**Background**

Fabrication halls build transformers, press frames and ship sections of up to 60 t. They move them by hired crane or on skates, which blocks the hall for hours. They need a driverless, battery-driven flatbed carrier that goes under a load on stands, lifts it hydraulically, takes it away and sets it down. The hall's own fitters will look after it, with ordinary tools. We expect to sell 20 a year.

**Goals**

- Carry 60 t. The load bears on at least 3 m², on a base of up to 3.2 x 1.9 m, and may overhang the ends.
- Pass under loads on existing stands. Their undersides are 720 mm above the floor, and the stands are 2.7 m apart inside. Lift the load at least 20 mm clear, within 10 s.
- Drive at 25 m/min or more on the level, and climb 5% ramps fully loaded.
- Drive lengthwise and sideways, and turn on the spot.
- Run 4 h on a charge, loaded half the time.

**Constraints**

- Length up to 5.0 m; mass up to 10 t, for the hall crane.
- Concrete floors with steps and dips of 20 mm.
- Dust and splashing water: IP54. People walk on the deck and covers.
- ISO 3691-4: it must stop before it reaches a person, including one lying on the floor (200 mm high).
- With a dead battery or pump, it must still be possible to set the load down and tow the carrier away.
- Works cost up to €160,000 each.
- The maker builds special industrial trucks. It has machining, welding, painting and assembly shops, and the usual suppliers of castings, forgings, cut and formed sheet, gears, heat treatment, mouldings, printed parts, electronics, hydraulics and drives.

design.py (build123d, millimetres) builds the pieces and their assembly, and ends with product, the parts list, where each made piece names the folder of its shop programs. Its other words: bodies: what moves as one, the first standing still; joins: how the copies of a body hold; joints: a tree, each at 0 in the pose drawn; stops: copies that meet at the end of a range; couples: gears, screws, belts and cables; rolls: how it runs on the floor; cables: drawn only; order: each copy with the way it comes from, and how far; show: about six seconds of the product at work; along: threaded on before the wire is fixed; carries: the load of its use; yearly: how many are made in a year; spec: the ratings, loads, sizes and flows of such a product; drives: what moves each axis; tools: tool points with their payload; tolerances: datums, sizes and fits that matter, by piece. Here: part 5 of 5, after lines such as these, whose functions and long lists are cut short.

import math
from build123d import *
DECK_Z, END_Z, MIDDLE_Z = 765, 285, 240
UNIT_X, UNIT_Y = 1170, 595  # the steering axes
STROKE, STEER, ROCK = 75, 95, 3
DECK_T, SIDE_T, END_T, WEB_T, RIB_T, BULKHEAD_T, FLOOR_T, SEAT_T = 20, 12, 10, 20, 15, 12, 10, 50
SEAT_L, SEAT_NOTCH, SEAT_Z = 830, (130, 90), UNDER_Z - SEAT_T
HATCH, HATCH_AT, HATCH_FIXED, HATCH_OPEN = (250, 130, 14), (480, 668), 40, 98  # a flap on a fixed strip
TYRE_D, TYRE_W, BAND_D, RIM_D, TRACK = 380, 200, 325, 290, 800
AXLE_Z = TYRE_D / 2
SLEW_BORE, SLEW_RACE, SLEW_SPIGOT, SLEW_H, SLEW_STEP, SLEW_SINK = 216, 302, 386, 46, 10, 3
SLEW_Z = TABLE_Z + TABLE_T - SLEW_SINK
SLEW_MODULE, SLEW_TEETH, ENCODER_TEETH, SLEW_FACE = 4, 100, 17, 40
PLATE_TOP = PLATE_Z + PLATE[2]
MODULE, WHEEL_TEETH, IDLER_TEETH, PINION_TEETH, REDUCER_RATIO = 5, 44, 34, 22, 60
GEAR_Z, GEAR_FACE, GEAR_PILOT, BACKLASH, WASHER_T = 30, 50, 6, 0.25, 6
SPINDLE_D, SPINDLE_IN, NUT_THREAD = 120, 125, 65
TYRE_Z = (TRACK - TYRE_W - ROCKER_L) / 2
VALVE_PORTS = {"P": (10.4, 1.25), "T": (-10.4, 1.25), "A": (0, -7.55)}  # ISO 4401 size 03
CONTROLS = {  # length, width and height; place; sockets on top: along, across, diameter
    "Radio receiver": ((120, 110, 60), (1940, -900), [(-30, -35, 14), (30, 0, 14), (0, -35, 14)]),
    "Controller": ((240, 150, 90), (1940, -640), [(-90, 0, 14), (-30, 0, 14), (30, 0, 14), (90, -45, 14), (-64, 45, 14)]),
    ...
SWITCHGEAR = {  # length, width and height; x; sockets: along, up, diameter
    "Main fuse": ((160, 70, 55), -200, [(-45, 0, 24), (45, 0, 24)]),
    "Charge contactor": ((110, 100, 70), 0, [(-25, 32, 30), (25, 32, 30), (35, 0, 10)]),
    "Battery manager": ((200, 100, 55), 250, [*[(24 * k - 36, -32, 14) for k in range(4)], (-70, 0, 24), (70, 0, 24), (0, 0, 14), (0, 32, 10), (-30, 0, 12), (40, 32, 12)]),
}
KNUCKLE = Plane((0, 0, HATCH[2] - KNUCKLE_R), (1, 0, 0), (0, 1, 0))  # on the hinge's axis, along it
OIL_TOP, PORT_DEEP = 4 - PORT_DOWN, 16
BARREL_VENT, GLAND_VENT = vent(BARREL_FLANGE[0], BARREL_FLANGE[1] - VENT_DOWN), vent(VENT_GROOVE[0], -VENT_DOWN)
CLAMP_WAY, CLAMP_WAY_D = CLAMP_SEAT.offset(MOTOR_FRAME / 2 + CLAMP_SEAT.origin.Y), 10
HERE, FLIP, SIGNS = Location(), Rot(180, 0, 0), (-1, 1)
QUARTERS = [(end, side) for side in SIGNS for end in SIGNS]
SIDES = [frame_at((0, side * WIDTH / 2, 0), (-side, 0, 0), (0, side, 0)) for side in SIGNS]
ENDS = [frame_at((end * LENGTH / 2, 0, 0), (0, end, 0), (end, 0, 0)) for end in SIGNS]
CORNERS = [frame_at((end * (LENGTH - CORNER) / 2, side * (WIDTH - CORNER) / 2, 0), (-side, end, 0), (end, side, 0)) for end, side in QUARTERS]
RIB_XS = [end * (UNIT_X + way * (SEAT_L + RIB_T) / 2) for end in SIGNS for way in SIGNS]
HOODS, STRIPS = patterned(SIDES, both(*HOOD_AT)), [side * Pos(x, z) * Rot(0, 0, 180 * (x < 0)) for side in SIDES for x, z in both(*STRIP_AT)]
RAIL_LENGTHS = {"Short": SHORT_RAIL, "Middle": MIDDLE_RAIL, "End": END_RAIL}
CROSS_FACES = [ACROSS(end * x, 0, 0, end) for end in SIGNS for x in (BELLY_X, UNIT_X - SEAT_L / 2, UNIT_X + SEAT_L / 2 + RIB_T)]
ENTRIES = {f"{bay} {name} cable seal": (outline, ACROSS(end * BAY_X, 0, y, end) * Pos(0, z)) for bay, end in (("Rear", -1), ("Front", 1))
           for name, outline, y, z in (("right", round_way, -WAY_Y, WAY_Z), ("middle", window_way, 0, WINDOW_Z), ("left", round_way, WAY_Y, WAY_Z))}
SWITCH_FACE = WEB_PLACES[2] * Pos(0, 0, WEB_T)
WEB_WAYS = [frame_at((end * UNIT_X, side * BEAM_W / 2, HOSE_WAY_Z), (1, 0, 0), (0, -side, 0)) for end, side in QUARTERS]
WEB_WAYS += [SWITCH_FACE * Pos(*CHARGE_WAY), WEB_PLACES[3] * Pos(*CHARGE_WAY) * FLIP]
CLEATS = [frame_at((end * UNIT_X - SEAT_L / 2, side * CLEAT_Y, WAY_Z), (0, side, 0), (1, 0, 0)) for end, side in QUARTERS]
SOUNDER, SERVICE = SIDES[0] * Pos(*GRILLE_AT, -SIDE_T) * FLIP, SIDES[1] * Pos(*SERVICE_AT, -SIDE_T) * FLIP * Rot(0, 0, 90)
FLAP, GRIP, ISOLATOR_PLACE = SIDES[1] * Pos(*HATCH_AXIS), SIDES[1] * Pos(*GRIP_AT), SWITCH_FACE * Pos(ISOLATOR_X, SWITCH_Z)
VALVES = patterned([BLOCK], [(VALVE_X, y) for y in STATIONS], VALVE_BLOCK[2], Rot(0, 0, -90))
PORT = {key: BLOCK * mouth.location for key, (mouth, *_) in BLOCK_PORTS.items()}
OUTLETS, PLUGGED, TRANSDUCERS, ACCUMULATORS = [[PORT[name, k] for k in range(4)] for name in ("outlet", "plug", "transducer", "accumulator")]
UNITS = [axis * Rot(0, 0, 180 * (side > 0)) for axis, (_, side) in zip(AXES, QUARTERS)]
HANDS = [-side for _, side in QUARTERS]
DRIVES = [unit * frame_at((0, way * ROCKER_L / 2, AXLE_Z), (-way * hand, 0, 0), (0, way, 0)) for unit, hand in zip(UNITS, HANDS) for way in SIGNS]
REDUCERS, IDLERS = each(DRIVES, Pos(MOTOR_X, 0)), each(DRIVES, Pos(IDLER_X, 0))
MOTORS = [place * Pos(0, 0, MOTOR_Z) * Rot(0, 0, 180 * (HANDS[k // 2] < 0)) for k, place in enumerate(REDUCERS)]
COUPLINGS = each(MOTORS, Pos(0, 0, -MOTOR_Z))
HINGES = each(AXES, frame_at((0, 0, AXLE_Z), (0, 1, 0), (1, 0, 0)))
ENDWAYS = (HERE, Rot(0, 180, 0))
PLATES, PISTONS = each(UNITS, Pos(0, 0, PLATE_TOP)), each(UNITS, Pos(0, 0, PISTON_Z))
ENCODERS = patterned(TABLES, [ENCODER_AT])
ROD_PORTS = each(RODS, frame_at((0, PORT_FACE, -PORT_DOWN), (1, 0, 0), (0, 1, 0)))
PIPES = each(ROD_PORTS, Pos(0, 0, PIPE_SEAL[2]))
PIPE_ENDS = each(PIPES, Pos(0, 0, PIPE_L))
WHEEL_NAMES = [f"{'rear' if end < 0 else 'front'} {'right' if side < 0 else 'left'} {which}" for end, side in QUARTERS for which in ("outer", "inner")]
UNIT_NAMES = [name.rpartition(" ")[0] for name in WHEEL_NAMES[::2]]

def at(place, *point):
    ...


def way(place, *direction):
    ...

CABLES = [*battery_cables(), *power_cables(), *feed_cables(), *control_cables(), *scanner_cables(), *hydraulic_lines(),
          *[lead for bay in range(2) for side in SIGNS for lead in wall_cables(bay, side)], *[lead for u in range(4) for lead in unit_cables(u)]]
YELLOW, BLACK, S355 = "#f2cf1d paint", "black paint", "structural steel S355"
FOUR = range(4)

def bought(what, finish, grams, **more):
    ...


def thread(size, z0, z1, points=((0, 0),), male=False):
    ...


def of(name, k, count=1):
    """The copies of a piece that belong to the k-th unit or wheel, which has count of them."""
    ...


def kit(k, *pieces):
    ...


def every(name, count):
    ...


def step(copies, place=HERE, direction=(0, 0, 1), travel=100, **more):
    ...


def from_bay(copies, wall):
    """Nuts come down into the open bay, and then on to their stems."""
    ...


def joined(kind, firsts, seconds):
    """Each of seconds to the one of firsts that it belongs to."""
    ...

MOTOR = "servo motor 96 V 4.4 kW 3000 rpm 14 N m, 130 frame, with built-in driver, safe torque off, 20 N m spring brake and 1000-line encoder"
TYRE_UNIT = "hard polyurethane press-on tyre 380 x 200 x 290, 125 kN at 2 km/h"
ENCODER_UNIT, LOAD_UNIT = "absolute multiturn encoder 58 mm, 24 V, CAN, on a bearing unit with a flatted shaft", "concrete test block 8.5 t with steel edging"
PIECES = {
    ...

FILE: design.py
    "Motor stator": bought(MOTOR, BLACK, 14500),
    "Motor rotor": bought(MOTOR, "steel", 6000),
    "Motor brake": bought(MOTOR, BLACK, 4000),
    "Motor encoder": bought(MOTOR, "black plastic", 400),
    "Inner bearing cone": bought("taper roller bearing 32018, 90 x 140 x 32", "steel", 1200),
    "Inner bearing cup": bought("taper roller bearing 32018, 90 x 140 x 32", "steel", 550),
    "Outer bearing cone": bought("taper roller bearing 33014, 70 x 110 x 31", "steel", 750),
    "Outer bearing cup": bought("taper roller bearing 33014, 70 x 110 x 31", "steel", 350),
    "Locknut": bought("self-locking shaft nut KM13, M65 x 2", "steel", 230, threads=thread((NUT_THREAD, 2), 0, 14)),
    "Hub seal": bought("radial shaft seal 190 x 220 x 15", "black rubber", 200, material="rubber NBR"),
    "Case plug": bought("sealing cap 52 x 7", "black rubber", 15, material="rubber NBR"),
    "Tyre": bought(TYRE_UNIT, "#c68a45 plastic", 7600, material="TPU"),
    "Tyre band": bought(TYRE_UNIT, BLACK, 26500, material="mild steel S235"),
    "Load mat": bought("rubber load mat", "#24201e plastic", 103000, prop=True),
    "Test block": bought(LOAD_UNIT, "#a59b93 paint", 8400000, prop=True),
    "Block edging": bought(LOAD_UNIT, "#45302d paint", 100000, prop=True),
    "Top block": bought("concrete test block 1.6 t", "#9a9088 paint", 1600000, prop=True),
}

BODIES, JOINTS, COUPLES, DRIVEN, JOINS, STOPS_AT, ORDER = {"frame": ["Deck-1"]}, [], [], [], [], [], []
OUT, IN, PLUS_Y = (0, 0, 1), (0, 0, -1), [0, 1, 0]
ROCK_RISE = math.ceil((TRACK + TYRE_W) / 2 * math.sin(math.radians(ROCK)))  # a unit rises so far when one of its wheels climbs

# The frame is MAG welded upside down on its deck. Ledges and ring bosses are welded from inside, so that lids and rings seat flat.
WEBS, WALLS, SEAT_COPIES = ["Beam web-1", "Beam web-2", "Switch web-1", "Beam web-3"], ["Right wall-1", "Left wall-1"], every("Cylinder seat", 4)
DIAPHRAGMS = every("Diaphragm", 10) + every("Channel diaphragm", 4)
FLOORS, LIDS = ["Control floor-1", "Pump floor-1"], ["Control lid-1", "Pump lid-1"]
WELDS = [("Deck-1", copy) for copy in WEBS + WALLS + SEAT_COPIES + DIAPHRAGMS + every("Outrigger", 8) + every("Cross member", 2) + every("Bulkhead", 2) + ["Battery ledge-1"]]
WELDS += [(long, cross) for long in WEBS + WALLS for cross in every("Cross member", 2) + every("Bulkhead", 2)]
for k in range(2):
    webs = WEBS[2 * k:2 * k + 2]
    WELDS += [(web, copy) for web in webs for copy in kit(k, ("Diaphragm", 5), ("Cylinder seat", 2), "Beam flange")]
    WELDS += [(webs[0], copy) for copy in every("Channel diaphragm", 4)]
    WELDS += [(long, copy) for long in (webs[1], WALLS[k]) for copy in kit(k, ("Outrigger", 4), ("Ring boss", 2))]
    WELDS += [(wall, copy) for wall in WALLS + of("End wall", k) for copy in (FLOORS[k], f"Ledge-{k + 1}")]
    WELDS += [(f"Bulkhead-{k + 1}", FLOORS[k]), ("Deck-1", f"Ledge-{k + 1}")]
for k in FOUR:
    WELDS += [(f"Corner plate-{k + 1}", copy) for copy in (WALLS[k // 2], f"End wall-{k % 2 + 1}", f"Stop box-{k + 1}")]
JOINS += [[*pair, "weld"] for pair in WELDS]
JOINS += joined("glue", LIDS, every("Handle", 4)) + joined("glue", WALLS, every("Name plate", 2)) + joined("glue", WALLS[1:], ["Warning plate-1"])
JOINS += joined("glue", every("Light frame", 4), every("Light bar", 4))
JOINS += [pair for name in RAIL_LENGTHS for pair in joined("glue", every(f"{name} rail", 4), every(f"{name} edge switch", 4))]
JOINS += joined("press", ["Hatch hinge-1"], every("Hatch pin", 2)) + joined("glue", ["Hatch-1"], ["Hatch magnet-1"])
JOINS += joined("glue", every("Bulkhead", 2), [f"{name}-1" for name in ENTRIES])
JOINS += joined("rests", ["Deck-1"], every("Load mat", 2)) + joined("rests", every("Load mat", 2), every("Test block", 2))
JOINS += [[block, "Top block-1", "rests"] for block in every("Test block", 2)]

ORDER += [{"put": ["Deck-1"]}, step(SEAT_COPIES + ["Battery ledge-1"], HERE, IN), step(WEBS, HERE, IN, 450), step(DIAPHRAGMS, HERE, IN, 450),
          step(every("Outrigger", 8), HERE, IN, 450), step(every("Cross member", 2), HERE, IN, 500), step(every("Beam flange", 2), HERE, IN),
          step(every("Bulkhead", 2), HERE, IN, 500), *[step(WALLS[k], SIDES[k]) for k in range(2)],
          *[step(of("Ring boss", k, 2), SIDES[k], OUT, 220) for k in range(2)], step(FLOORS, HERE, IN),
          *[step(of("End wall", k), ENDS[k]) for k in range(2)]]
for k, corner in enumerate(CORNERS):
    ORDER += [{"group": f"corner {k + 1}", "steps": [{"put": of("Corner plate", k)}, step(of("Stop box", k), corner, IN)]}, step(f"@corner {k + 1}", corner)]
ORDER.append(step(every("Ledge", 2)))

# Once it is painted, grommets and cable entries are bonded into it.
ORDER += [step(f"{name}-1", path=[way(place, 0, 0, 50), [0, 0, 200]]) for name, (_, place) in ENTRIES.items()]
for k, face in enumerate(CROSS_FACES):
    end, station = divmod(k, 3)
    plates = [f"Cross member-{end + 1}"] * 3
    if station:
        n = RIB_XS.index((2 * end - 1) * (UNIT_X + (2 * station - 3) * (SEAT_L + RIB_T) / 2))
        plates = [f"Outrigger-{n + 1 + 4 * side}" for side in (1 - end, end)] + of("Channel diaphragm", n)
    grommets = kit(k, ("Grommet", 2), "Window grommet")
    JOINS += joined("glue", plates, grommets)
    ORDER.append(step(grommets, path=[way(face, 0, 0, 30), [0, 0, -500]]))
for k, (face, web) in enumerate(zip(WEB_WAYS, (0, 0, 2, 2, 2, 3))):
    JOINS += joined("glue", [WEBS[web]], of("Grommet", 12 + k))
    ORDER.append(step(of("Grommet", 12 + k), path=[way(face, 0, 0, 35), [0, 0, -500]]))
ORDER += [step(every("Trunk cleat", 4), path=[[10, 0, 0], [0, 0, -500]]), step(every("Cleat screw", 8), CLEATS[0], OUT, 60)]
ORDER += [step(every("Guide post", 8), HERE, IN, 500), step(every("Post screw", 32), HERE, IN, 500), step(every("Stroke sensor", 4), HERE, IN, 500),
          step(every("Sensor screw", 8), HERE, IN, 500)]

for u, (name, unit) in enumerate(zip(UNIT_NAMES, UNITS)):
    carriage, table, axle, hinge = f"{name} carriage", f"{name} turntable", f"{name} axle", HINGES[u]
    fixed_stop = of("Stop boss", 8 + u)
    BODIES[carriage] = kit(u, "Lift plate", "Barrel", "Gland", "Gland bush", "Wiper", "Breather", ("Gland screw", 8), ("Guide block", 2), ("Guide bush", 2),
                           ("Guide screw", 8), ("Guide dowel", 4), "Wire anchor", "Ring gear", ("Ring gear screw", 16),
                           "Trough lid", "Outer trough wall", "Trough tray", "Trough liner", ("Trough lid screw", 3), "Trunk clip", "Clip screw", "Clip nut") + fixed_stop
    BODIES[table] = kit(u, "Turntable", "Slewing ring", ("Slewing screw", 16), ("Hinge lug", 2), ("Skirt", 2), ("Stop boss", 2), "Hinge shaft", "Keeper",
                        ("Keeper screw", 2), ("Thrust ring", 2), "Trough floor", "Inner trough wall", ("Trough screw", 3), "Steering encoder", ("Encoder screw", 2),
                        "Home sensor", "Sensor nut", "Junction box", ("Junction screw", 2), "Trunk plug")
    BODIES[f"{name} encoder"] = kit(u, "Encoder shaft", "Encoder pinion", "Set screw")
    BODIES[axle] = kit(u, "Rocker beam", ("Rocker bush", 2))
    JOINTS += [
        {"name": f"{name} lift", "type": "slide", "on": "frame", "moves": carriage, "at": at(unit, 0, 0, PLATE_TOP), "axis": [0, 0, 1], "range": [0, STROKE]},
        {"name": f"{name} steering", "type": "hinge", "on": carriage, "moves": table, "at": at(unit, 0, 0, SLEW_Z + SLEW_H / 2), "axis": [0, 0, 1], "range": [-STEER, STEER],
         "holds_by": "load"},
        {"name": f"{name} rocker", "type": "hinge", "on": table, "moves": axle, "at": at(unit, 0, 0, AXLE_Z), "axis": [1, 0, 0], "range": [-ROCK, ROCK], "holds_by": "load",
         "after": {f"{name} lift": ROCK_RISE}},
        {"name": f"{name} encoder", "type": "hinge", "on": table, "moves": f"{name} encoder", "at": at(ENCODERS[u], 0, 0, 0), "axis": [0, 0, 1]},
    ]
    # A unit has no steering motor: its two wheels drive against each other, with 5900 N m rated and 11800 peak against 6000 of scrub under 60 t,
    # until the encoder reads the angle asked for. Their brakes hold it there.
    COUPLES.append({"follows": f"{name} encoder", "drive": f"{name} steering", "ratio": SLEW_TEETH / ENCODER_TEETH, "between": kit(u, "Encoder pinion", "Ring gear")})
    STOPS_AT += [{"joint": f"{name} steering", "at": side * STEER, "between": [boss, *fixed_stop]} for side, boss in zip(SIGNS, of("Stop boss", u, 2))]
    DRIVEN.append({"joint": f"{name} lift", "by": kit(u, "Piston rod", "Barrel"), "rated": 196000, "peak": 245000, "speed": 10, "brake": True})
    STOPS_AT += [{"joint": f"{name} lift", "at": STROKE, "between": kit(u, "Piston", "Barrel")},
                 {"joint": f"{name} lift", "at": 0, "between": kit(u, "Piston", "Gland")}]
    STOPS_AT += [{"joint": f"{name} rocker", "at": side * HANDS[u] * ROCK, "between": [f"Gear case-{2 * u + k + 1}", of("Skirt", u, 2)[::HANDS[u]][k]]} for k, side in enumerate(SIGNS)]
    # Lugs and stop bosses get 10 mm fillets all round.
    JOINS += joined("weld", of("Turntable", u), kit(u, ("Hinge lug", 2), ("Skirt", 2), ("Stop boss", 2)))
    JOINS += joined("weld", of("Trough floor", u), of("Inner trough wall", u)) + joined("weld", of("Outer trough wall", u), kit(u, "Trough lid", "Trough tray"))
    JOINS += joined("weld", of("Lift plate", u), fixed_stop) + joined("glue", of("Trough tray", u), of("Trough liner", u))
    for seat, pressed in ((["Gland"], ["Gland bush", "Wiper"]), ([("Guide block", 2)], [("Guide bush", 2)]), (["Lift plate"], [("Guide dowel", 4)]), (["Piston rod"], ["Rod dowel"]),
                          (["Rocker beam"], [("Rocker bush", 2), ("Spindle", 2), ("Case dowel", 4)])):
        JOINS += joined("press", kit(u, *seat), kit(u, *pressed))

    steps = [
        {"put": of("Turntable", u)}, step(kit(u, ("Hinge lug", 2), ("Skirt", 2)), unit, IN), step(of("Stop boss", u, 2)),
        step(kit(u, "Slewing ring", "Ring gear")), step(of("Slewing screw", u, 16)),
        step(kit(u, "Steering encoder", "Encoder shaft"), unit, IN, 300), step(of("Encoder screw", u, 2), unit, IN, 300),
        step(kit(u, "Encoder pinion", "Home sensor"), travel=120), step(of("Set screw", u), ENCODERS[u], (1, 0, 0)), step(of("Sensor nut", u), unit, IN, 300),
        step(of("Junction box", u), unit, IN, 300), step(of("Junction screw", u, 2), unit, IN, 300),
        {"group": f"{name} trough", "steps": [{"put": of("Trough floor", u)}, step(of("Inner trough wall", u))]},
        step(f"@{name} trough"), step(kit(u, ("Trough screw", 3), "Trunk plug")),
        {"group": f"{name} lift plate", "steps": [
            {"put": of("Lift plate", u)}, step(fixed_stop, unit, IN), step(kit(u, ("Guide dowel", 4), "Wire anchor")),
            {"group": f"{name} tray", "steps": [{"put": of("Trough tray", u)}, step(of("Outer trough wall", u)), step(of("Trough lid", u)),
                                                step(of("Trough liner", u), path=[[0, 0, 10], [-300, -300 * HANDS[u], 0]])]},
            step(f"@{name} tray", unit, IN), step(of("Trough lid screw", u, 3), unit, IN),
            step(of("Trunk clip", u), HERE, (-1, 0, 0)), step(of("Clip screw", u)), step(of("Clip nut", u), path=[[0, 0, -15], [-50, 0, 0]])]},
        step(f"@{name} lift plate"), step(of("Ring gear screw", u, 16)),
        step(of("Guide block", u, 2)), step(kit(u, ("Guide bush", 2), ("Guide screw", 8))),
        {"group": f"{name} beam", "steps": [{"put": of("Rocker beam", u)}, *[step(copy, hinge * end) for copy, end in zip(of("Rocker bush", u, 2), ENDWAYS)],
                                            *[step(kit(w, "Spindle", ("Case dowel", 2)), DRIVES[w], OUT, 200) for w in (2 * u, 2 * u + 1)]]},
        *[step(copy, path=[way(hinge * end, 0, 0, -10), [0, 0, -150]]) for copy, end in zip(of("Thrust ring", u, 2), ENDWAYS)],
        step(f"@{name} beam", unit, IN, 250), step(of("Hinge shaft", u), hinge, IN, 420),
        step(of("Keeper", u), hinge, (1, 0, 0), 0, path=[way(hinge, 0, 12, 0), way(hinge, 0, 0, 200)]), step(of("Keeper screw", u, 2), hinge, OUT, 200),
    ]
    for w in (2 * u, 2 * u + 1):
        wheel, drive = WHEEL_NAMES[w], DRIVES[w]
        BODIES[axle] += kit(w, "Spindle", "Gear case", ("Case screw", 6), ("Case dowel", 2), "Case cover", ("Cover screw", 8), ("Cover dowel", 2), "Hub seal", "Case plug",
                            "Idler pin", "Reducer case", "Reducer plug", ("Reducer screw", 4), "Motor stator", "Motor brake", "Motor encoder", ("Motor screw", 4),
                            "Inner bearing cone", "Outer bearing cone", "Locknut")
        for part, place, height, copies in (
                ("wheel", drive, TYRE_Z + TYRE_W / 2, kit(w, "Hub", "Inner bearing cup", "Outer bearing cup", "Wheel gear", ("Gear screw", 8), ("Gear pin", 4),
                                                          "Wheel centre", "Tyre band", "Tyre", ("Wheel screw", 8), "Hub cap")),
                ("idler", IDLERS[w], GEAR_Z + GEAR_FACE / 2, kit(w, "Idler", ("Idler bearing", 2))),
                ("pinion", REDUCERS[w], 0, kit(w, "Reducer output", "Drive pinion", "Pinion washer", "Pinion screw")),
                ("rotor", MOTORS[w], 0, kit(w, "Motor rotor", "Reducer input", "Clamp screw"))):
            BODIES[f"{wheel} {part}"] = copies
            JOINTS.append({"name": f"{wheel} {part}", "type": "hinge", "on": axle, "moves": f"{wheel} {part}", "at": at(place, 0, 0, height), "axis": PLUS_Y})
        COUPLES += [{"follows": f"{wheel} idler", "drive": f"{wheel} wheel", "ratio": -WHEEL_TEETH / IDLER_TEETH, "between": kit(w, "Idler", "Wheel gear")},
                    {"follows": f"{wheel} pinion", "drive": f"{wheel} idler", "ratio": -IDLER_TEETH / PINION_TEETH, "between": kit(w, "Drive pinion", "Idler")},
                    {"follows": f"{wheel} rotor", "drive": f"{wheel} pinion", "ratio": REDUCER_RATIO, "between": kit(w, "Reducer input", "Reducer output"), "unit": True}]
        # 14 N m rated and 28 peak x 120 at 84 %; 25 rpm is 30 m/min.
        DRIVEN.append({"joint": f"{wheel} wheel", "by": kit(w, "Motor stator", "Motor rotor"), "rated": 1400, "peak": 2800, "speed": 150, "brake": True})
        for seat, pressed in (("Gear case", ["Idler pin", ("Cover dowel", 2)]), ("Case cover", ["Hub seal", "Case plug"]), ("Idler", [("Idler bearing", 2)]),
                              ("Hub", ["Inner bearing cup", "Outer bearing cup", ("Gear pin", 4)]), ("Wheel centre", ["Tyre band", "Hub cap"]), ("Wheel gear", [("Gear pin", 4)]), ("Reducer case", ["Reducer plug"])):
            JOINS += joined("press", of(seat, w), kit(w, *pressed))
        JOINS += joined("clamp", of("Reducer input", w), of("Motor rotor", w))
        steps += [
            step(of("Gear case", w), drive, OUT, 300), step(kit(w, ("Case screw", 6), "Idler pin", ("Cover dowel", 2)), drive, OUT, 300),
            step(kit(w, "Reducer case", "Reducer output", "Reducer input"), drive, IN, 500), step(kit(w, ("Reducer screw", 4), "Drive pinion"), drive),
            step(of("Pinion washer", w), drive), step(of("Pinion screw", w), drive),
            step(kit(w, "Motor stator", "Motor rotor", "Motor brake", "Motor encoder"), drive, IN, 400), step(of("Motor screw", w, 4), drive, IN, 400),
            *[step(copy, COUPLINGS[w] * CLAMP_WAY.location) for copy in kit(w, "Clamp screw", "Reducer plug")],
            {"group": f"{wheel} idler", "steps": [{"put": of("Idler", w)}, *[step(copy, drive, side) for copy, side in zip(of("Idler bearing", w, 2), (IN, OUT))]]}, step(f"@{wheel} idler", drive),
            {"group": f"{wheel} hub", "steps": [{"put": of("Hub", w)}, step(kit(w, "Inner bearing cone", "Inner bearing cup", ("Gear pin", 4)), drive, IN),
                                                step(kit(w, "Outer bearing cone", "Outer bearing cup"), drive), step(of("Wheel gear", w), drive, IN), step(of("Gear screw", w, 8), drive, IN)]},
            step(f"@{wheel} hub", drive, OUT, 250), step(of("Locknut", w), drive),
            {"group": f"{wheel} cover", "steps": [{"put": of("Case cover", w)}, step(of("Hub seal", w), drive, IN), step(of("Case plug", w), drive)]},
            step(f"@{wheel} cover", drive, OUT, 200), step(of("Cover screw", w, 8), drive, OUT, 200),
            {"group": f"{wheel} wheel", "steps": [{"put": of("Wheel centre", w)}, step(kit(w, "Tyre band", "Tyre"), drive, IN, 220), step(of("Hub cap", w), drive)]},
            step(f"@{wheel} wheel", drive, OUT, 180), step(of("Wheel screw", w, 8), drive),
        ]
    steps += [
        {"group": f"{name} cylinder", "steps": [
            {"put": of("Piston rod", u)}, step(of("Rod dowel", u)),
            {"group": f"{name} gland", "steps": [{"put": of("Gland", u)}, step(of("Gland bush", u), unit, IN, 150), step(of("Wiper", u))]},
            step(f"@{name} gland", unit, IN, 250), step(of("Rod O-ring", u), unit, IN, 80),
            {"group": f"{name} piston", "steps": [{"put": of("Piston", u)}, step(of("Piston seal", u), travel=30), {"put": of("Wear band", u), "in_place": "wound"}]},
            step(f"@{name} piston", unit, IN), step(of("Barrel", u), unit, IN, 200), step(of("Breather", u), PLATES[u] * BARREL_VENT.location)]},
        step(f"@{name} cylinder", travel=300), step(of("Gland screw", u, 8), travel=250), step(of("Burst valve", u), ROD_PORTS[u], OUT, 200),
    ]
    ORDER += [{"group": f"{name} unit", "steps": steps}, step(f"@{name} unit", HERE, IN, 550), step(of("Rod screw", u, 8))]
    # The pipe goes in from the channel, and comes out the same way with the unit in place.
    ORDER += [{"group": f"{name} pipe", "steps": [{"put": of("Port pipe", u)}, step(of("Pipe seal", u), PIPES[u], IN, 30), step(of("Hose fitting", u), PIPES[u], OUT, 30)]},
              step(f"@{name} pipe", path=[way(PIPES[u], 0, 0, 240), [-300, 0, 0], [0, 0, -150]])]

ORDER += [step(every("Deck cap", 4)), step(every("Cap screw", 4))]
for k, strip in enumerate(STRIPS):
    ORDER += [{"group": f"light {k + 1}", "steps": [{"put": of("Light frame", k)}, step(of("Light bar", k), strip, IN)]}, step(f"@light {k + 1}", strip)]
for k, (wall, end) in enumerate(zip(SIDES, ENDS)):
    ORDER += [
        step(kit(k, ("Short rail", 2), ("Middle rail", 2), ("Obstacle sensor", 2), ("Lamp", 2), ("Lifting ring", 2), "Name plate"), wall),
        step(kit(k, ("Light screw", 12), ("Sensor hood", 2), ("Rail screw", 4)) + of("Rail screw", k + 2, 4), wall),
        step(kit(k, ("Hood screw", 8), ("Short edge switch", 2), ("Middle edge switch", 2), ("Rail cap", 4)) + of("Rail cap", k + 2, 4), wall),
        step(of("Rail cap screw", k, 8) + of("Rail cap screw", k + 2, 8), wall), from_bay(of("Panel nut", k, 2), wall),
        step(of("End rail", k, 2) + of("Lamp", k + 2, 2) + [("Stub aerial-1", "Whip aerial-1")[k]], end), step(of("Rail screw", k + 4, 4), end),
        step(of("End edge switch", k, 2) + of("Rail cap", k + 4, 4), end), step(of("Rail cap screw", k + 4, 8), end), from_bay(of("Panel nut", k + 2, 2) + of("Panel nut", k + 8), end),
    ]
for k, corner in enumerate(CORNERS):
    ORDER += [step(kit(k, "Stop button", "Reset button"), corner), from_bay(of("Panel nut", k + 10) + of("Panel nut", k + 14), corner)]
for k, (copy, place) in enumerate((("Sounder-1", SOUNDER), ("Charging socket-1", SERVICE))):
    ORDER += [step(copies, path=[way(place, 0, 0, 70), [0, 0, -550]]) for copies in (copy, of("Inner screw", k, 2))]
ORDER += [
    step("Key switch-1", SIDES[0]), step("Panel nut-19", path=[[0, 50, 0], [-20, 0, 0], [0, 0, 200]]),
    step(["Tow socket-1", "Warning plate-1"], SIDES[1]), step("Panel nut-20", path=[[0, -50, 0], [0, 0, -550]]),
    step([f"{name}-1" for name in [*SWITCHGEAR, "Isolator"]], path=[[0, -30, 0], [0, 0, -550]]), step(every("Switch screw", 10), SWITCH_FACE, OUT, 300),
    step("Isolator shaft-1", GRIP, OUT, 900), step("Shaft screw-1", HERE, IN, 450), step("Isolator handle-1", GRIP), step(every("Grip screw", 2), GRIP),
    {"group": "hatch", "steps": [{"put": ["Hatch hinge-1"]}, step("Hatch-1", FLAP), step("Hatch magnet-1", FLAP, IN), step("Hatch pin-1", HERE, IN), step("Hatch pin-2")]},
    step("@hatch", FLAP), step(every("Hatch screw", 2), FLAP),
    step(every("End hanger", 2) + every("Side hanger", 2) + every("Cable gland", 4) + ["Small plug-1"], HERE, IN),
    step(every("Hanger screw", 16) + every("Laser scanner", 4), HERE, IN), step(every("Scanner screw", 8), HERE, IN),
    {"group": "board box", "steps": [{"put": ["Board box-1"]}, step(every("Board spacer", 6)), step("Valve board-1"), step(every("Board screw", 6)), step("Board lid-1"), step(every("Box screw", 4))]},
    step("@board box", travel=500), step([f"{name}-1" for name in CONTROLS] + every("Safety IO box", 2) + every("Pack mount", 4), travel=500), step(every("Module screw", 26), travel=500),
    {"group": "power pack", "steps": [{"put": ["Pump and tank-1"]}, step("Pump motor-1", HERE, PLUS_Y, 450), step(every("Pump screw", 4), HERE, PLUS_Y, 450)]},
    step("@power pack", travel=500), step(every("Pack screw", 4), travel=500),
    {"group": "valve block", "steps": [
        {"put": ["Valve block-1"]}, step(every("Elbow fitting", 4), OUTLETS[0]), step(of("Port plug", 1, 4), PLUGGED[0]),
        *[step(of("Port plug", k, 2), PORT["P", end]) for k, end in enumerate(SIGNS)], step(of("Hose fitting", 2, 2) + every("Pressure transducer", 5))]},
    step("@valve block", travel=500), step(every("Block screw", 4) + every("Lowering valve", 4), travel=500), step(every("Holding valve", 4), travel=500),
    step(every("Lift valve", 4), path=[[0, 0, 10], [20, 0, 0], [0, 0, 400]]), step(every("Valve screw", 16), travel=500),
    step(every("Accumulator", 4), path=[[0, 0, 70], [-30, 0, 0], [0, 0, 400]]),
    # The battery comes and goes from below on its tray, over a pit or with the vehicle on stands. Its links are fitted and undone from above, under the deck's cover.
    {"group": "battery", "steps": [{"put": ["Battery tray-1"]}, step(every("Battery", 4)), step(every("Battery screw", 8), HERE, IN)]},
    step("@battery", HERE, IN, 400), step(every("Tray screw", 8), HERE, IN), step("Battery cover-1"), step(every("Deck screw", 8)),
    {"group": "control lid", "steps": [{"put": LIDS[:1]}, step(of("Handle", 0, 2) + ["Touch panel-1"], HERE, IN), step(every("Panel screw", 4))]},
    {"group": "pump lid", "steps": [{"put": LIDS[1:]}, step(of("Handle", 1, 2), HERE, IN)]},
    step(every("Lid gasket", 2)), step(every("Lid spacer", 20)), step("@control lid"), step("@pump lid"), step(every("Lid screw", 20)),
    step(every("Load mat", 2)), *[step(kit(k, "Test block", "Block edging")) for k in range(2)], step("Top block-1"),
]
BODIES["hatch"] = ["Hatch-1", "Hatch magnet-1"]
JOINTS.append({"name": "hatch", "type": "hinge", "on": "frame", "moves": "hatch", "at": at(FLAP * KNUCKLE.location, 0, 0, 0), "axis": [0, 0, -1], "range": [0, HATCH_OPEN], "holds_by": "hand"})
STOPS_AT += [{"joint": "hatch", "at": 0, "between": ["Hatch-1", "Left wall-1"]}, {"joint": "hatch", "at": HATCH_OPEN, "between": ["Hatch-1", "Hatch hinge-1"]}]


def all_units(joint, value):
    return {f"{name} {joint}": value for name in UNIT_NAMES}


SPOT_TURN = round(math.degrees(math.atan2(UNIT_X, UNIT_Y)))

product = {
    "name": "Heavy-load hydraulic-lift AGV",
    "yearly": 20,
    "pieces": PIECES,
    "bodies": BODIES,
    "joins": JOINS,
    "joints": JOINTS,
    "stops": STOPS_AT,
    "couples": COUPLES,
    "drives": DRIVEN,
    "tolerances": {"together": [["Gear case", "Case cover"], ["Rocker beam", "Gear case"]]},
    "tools": [{"on": "Deck-1", "at": [0, 0, DECK_Z], "payload_kg": 60000}],
    "carries": [{"on": ["Deck-1"], "newtons": 590000}],
    "rolls": {"along": [1, 0, 0], "wheels": [[f"{name} wheel", f"Tyre-{k + 1}"] for k, name in enumerate(WHEEL_NAMES)]},
    # Rails
    #   96 V (102 V nominal); 555 A with all motors at their rating, 955 A for 10 s at their peak. Neither pole touches the frame.
    #     Four battery modules in series; 500 mm2 flexible busbars to the 800 A fuse and the battery manager's shunt beside the end poles, and on to the two-pole isolator.
    #     From there 300 mm2 (125 C) to the plus and minus contactor and the fuse block; all these are rated 1000 A.
    #     The isolator's outlets lie on its switched side: 16 A to the converter and the precharge, 125 A to the charge contactor and, by 35 mm2, to the socket.
    #     Trunks, motor, pump and charging leads are bundles: a single core for each pole, and a control cable beside them, in a sleeve.
    #   24 V, 40 A, of which 28 are drawn at most: converter, by way of the fuse block's eight outlets. No unit passes its supply on to another.
    #     8 A to each I/O box (front 5.3 A with the accumulator valves, rear 2.3 A), 5 A through the valve relay to the valve board (3.4 A), 15 A to the brake rail (9.6 A),
    #     10 A to the motor drivers' logic and encoders, 4 A to the safety controller and its coils, 2 A to controller, radio and panel, 2 A to the network switch.
    #     The converter runs only while the key is on and the battery manager's low-charge contact is shut; the key's start position bridges that contact.
    #   24 V brake rail: from the fuse block through two contacts of the brake relay in series, and back to cores of its own in each trunk and motor lead.
    #     The relay's other two make contacts feed the two safe-torque-off inputs of all nine motors.
    # Loads
    #   Wheel motors (8, 50 A rated, 100 A peak), each with its brake (1.2 A) and encoder: built-in driver; two 16 mm2 cores, and 24 V, brake rail, torque-off and CAN.
    #   Junction boxes (4, 100 A rated, 200 A peak), which also take steering encoder and home sensor: a 200 A branch each; two 50 mm2 cores for constant flexing.
    #   Pump motor (145 A at 200 bar): built-in inverter on the fifth branch; two 35 mm2 cores, and CAN and torque-off. It turns only as fast as the supply transducer asks.
    #   Valve coils (8, 0.8 A) and cylinder transducers (4): valve board, whose CAN passes the front I/O box. The controller trims the two diagonals to equal pressure,
    #     and levels the lowered deck by its tilt sensor as it creeps between stands.
    #   Accumulator valves (4, 0.8 A) and supply transducer: front I/O box. The valves open only over 100 bar, to spring a heavy load on the move.
    #   Battery manager: a sense lead from each module, and 24 V, CAN and its enable contacts on the rear I/O box. It closes the charge contactor
    #     only on the plug's pilot contact, and then withholds the enable, so the socket is otherwise dead and the vehicle can't leave plugged in.
    #     The charger feeds it and that contactor's coil with 24 V over the socket's auxiliary contacts, so a flat battery takes charge.
    #   Stop and reset buttons, key, scanners, radars, edges, stroke sensors, lamps, light bars, sounder: the I/O box of their end, on the safety controller.
    #     The four scanners guard 1 m round ends and sides, and look past the wheels from two ways; after a stop it starts again only on a reset button.
    #     Up to 2 m/min lengthwise their fields reach 200 mm past the sides. With the deck up the end fields reach 2750 mm, unless the panel was told that nothing overhangs.
    #     The radars slow it down early, and the edges report a touch; no stop in time depends on either.
    #   Network switch: the scanners' contours go by Ethernet to the controller, which finds its place in the hall by them.
    # Stop
    #   The radio's two safe-stop outputs go straight to the safety controller, and open on the remote's stop button or on loss of radio.
    #   On that, or on a stop button, scanner, edge or battery fault, the drivers brake into the battery. After 0.3 s, whatever they do, the safety controller drops
    #   the brake relay, the valve relay and both contactors. It stands within 235 mm, 85 of them on the brakes, with 1360 N m on each reducer; check and seat valves hold the deck.
    # Rescue, without battery or pump
    #   The lowering valves' knobs let the corners down; with the accumulator valves' knobs pressed, they drain the accumulators too.
    #   A tug's 24 V on the tow socket releases the brakes. It passes the brake relay's two break contacts, so it acts only while all torque is off.
    "cables": CABLES,
    "order": ORDER,
    "show": [
        {"move": all_units("lift", STROKE), "seconds": 0.7},
        {"move": all_units("lift", 0), "seconds": 0.8},
        {"move": {"roll": 1500}, "seconds": 1.5},
        {"move": all_units("steering", 90), "seconds": 1},
        {"move": {f"{name} steering": end * side * -SPOT_TURN for name, (end, side) in zip(UNIT_NAMES, QUARTERS)}, "seconds": 0.9},
        {"move": all_units("steering", 0), "seconds": 0.7},
        {"move": {f"{UNIT_NAMES[0]} lift": ROCK_RISE, f"{UNIT_NAMES[0]} rocker": -ROCK, "roll": 750}, "seconds": 0.7},
        {"move": {f"{UNIT_NAMES[0]} lift": 0, f"{UNIT_NAMES[0]} rocker": 0, "roll": 0}, "seconds": 0.7},
    ],
    "spec": {
        "grams": 8300000,
        "volts": 102, "ip": 54, "run_hours": 4,
        "mates": [["Ring boss-1", "M30x3.5"], ["Piston rod-1", "G1/2"], ["Valve block-1", "G1/2"]],
        "work": [{"drive": f"{name} lift", "by": "fluid", "out": f"{name} lift", "travel": STROKE, "newtons": 167000, "rated": 196000} for name in UNIT_NAMES[:1]],
        "loads": [{"in": "Barrel-1", "bar": 200}, {"in": "Valve block-1", "bar": 200}],
        "flows": [{"of": "oil", "bar": 200, "bore": 6, "in": at(VALVES[0], *VALVE_PORTS["A"], -5), "out": at(OUTLETS[0], 0, 0, -PORT_DEEP - 2)},
                  {"of": "oil", "bar": 200, "bore": 6, "in": at(PIPE_ENDS[0], 0, 0, -PORT_DEEP - 4), "out": at(PISTONS[0], 0, 0, -STROKE / 2)}],
    },
}
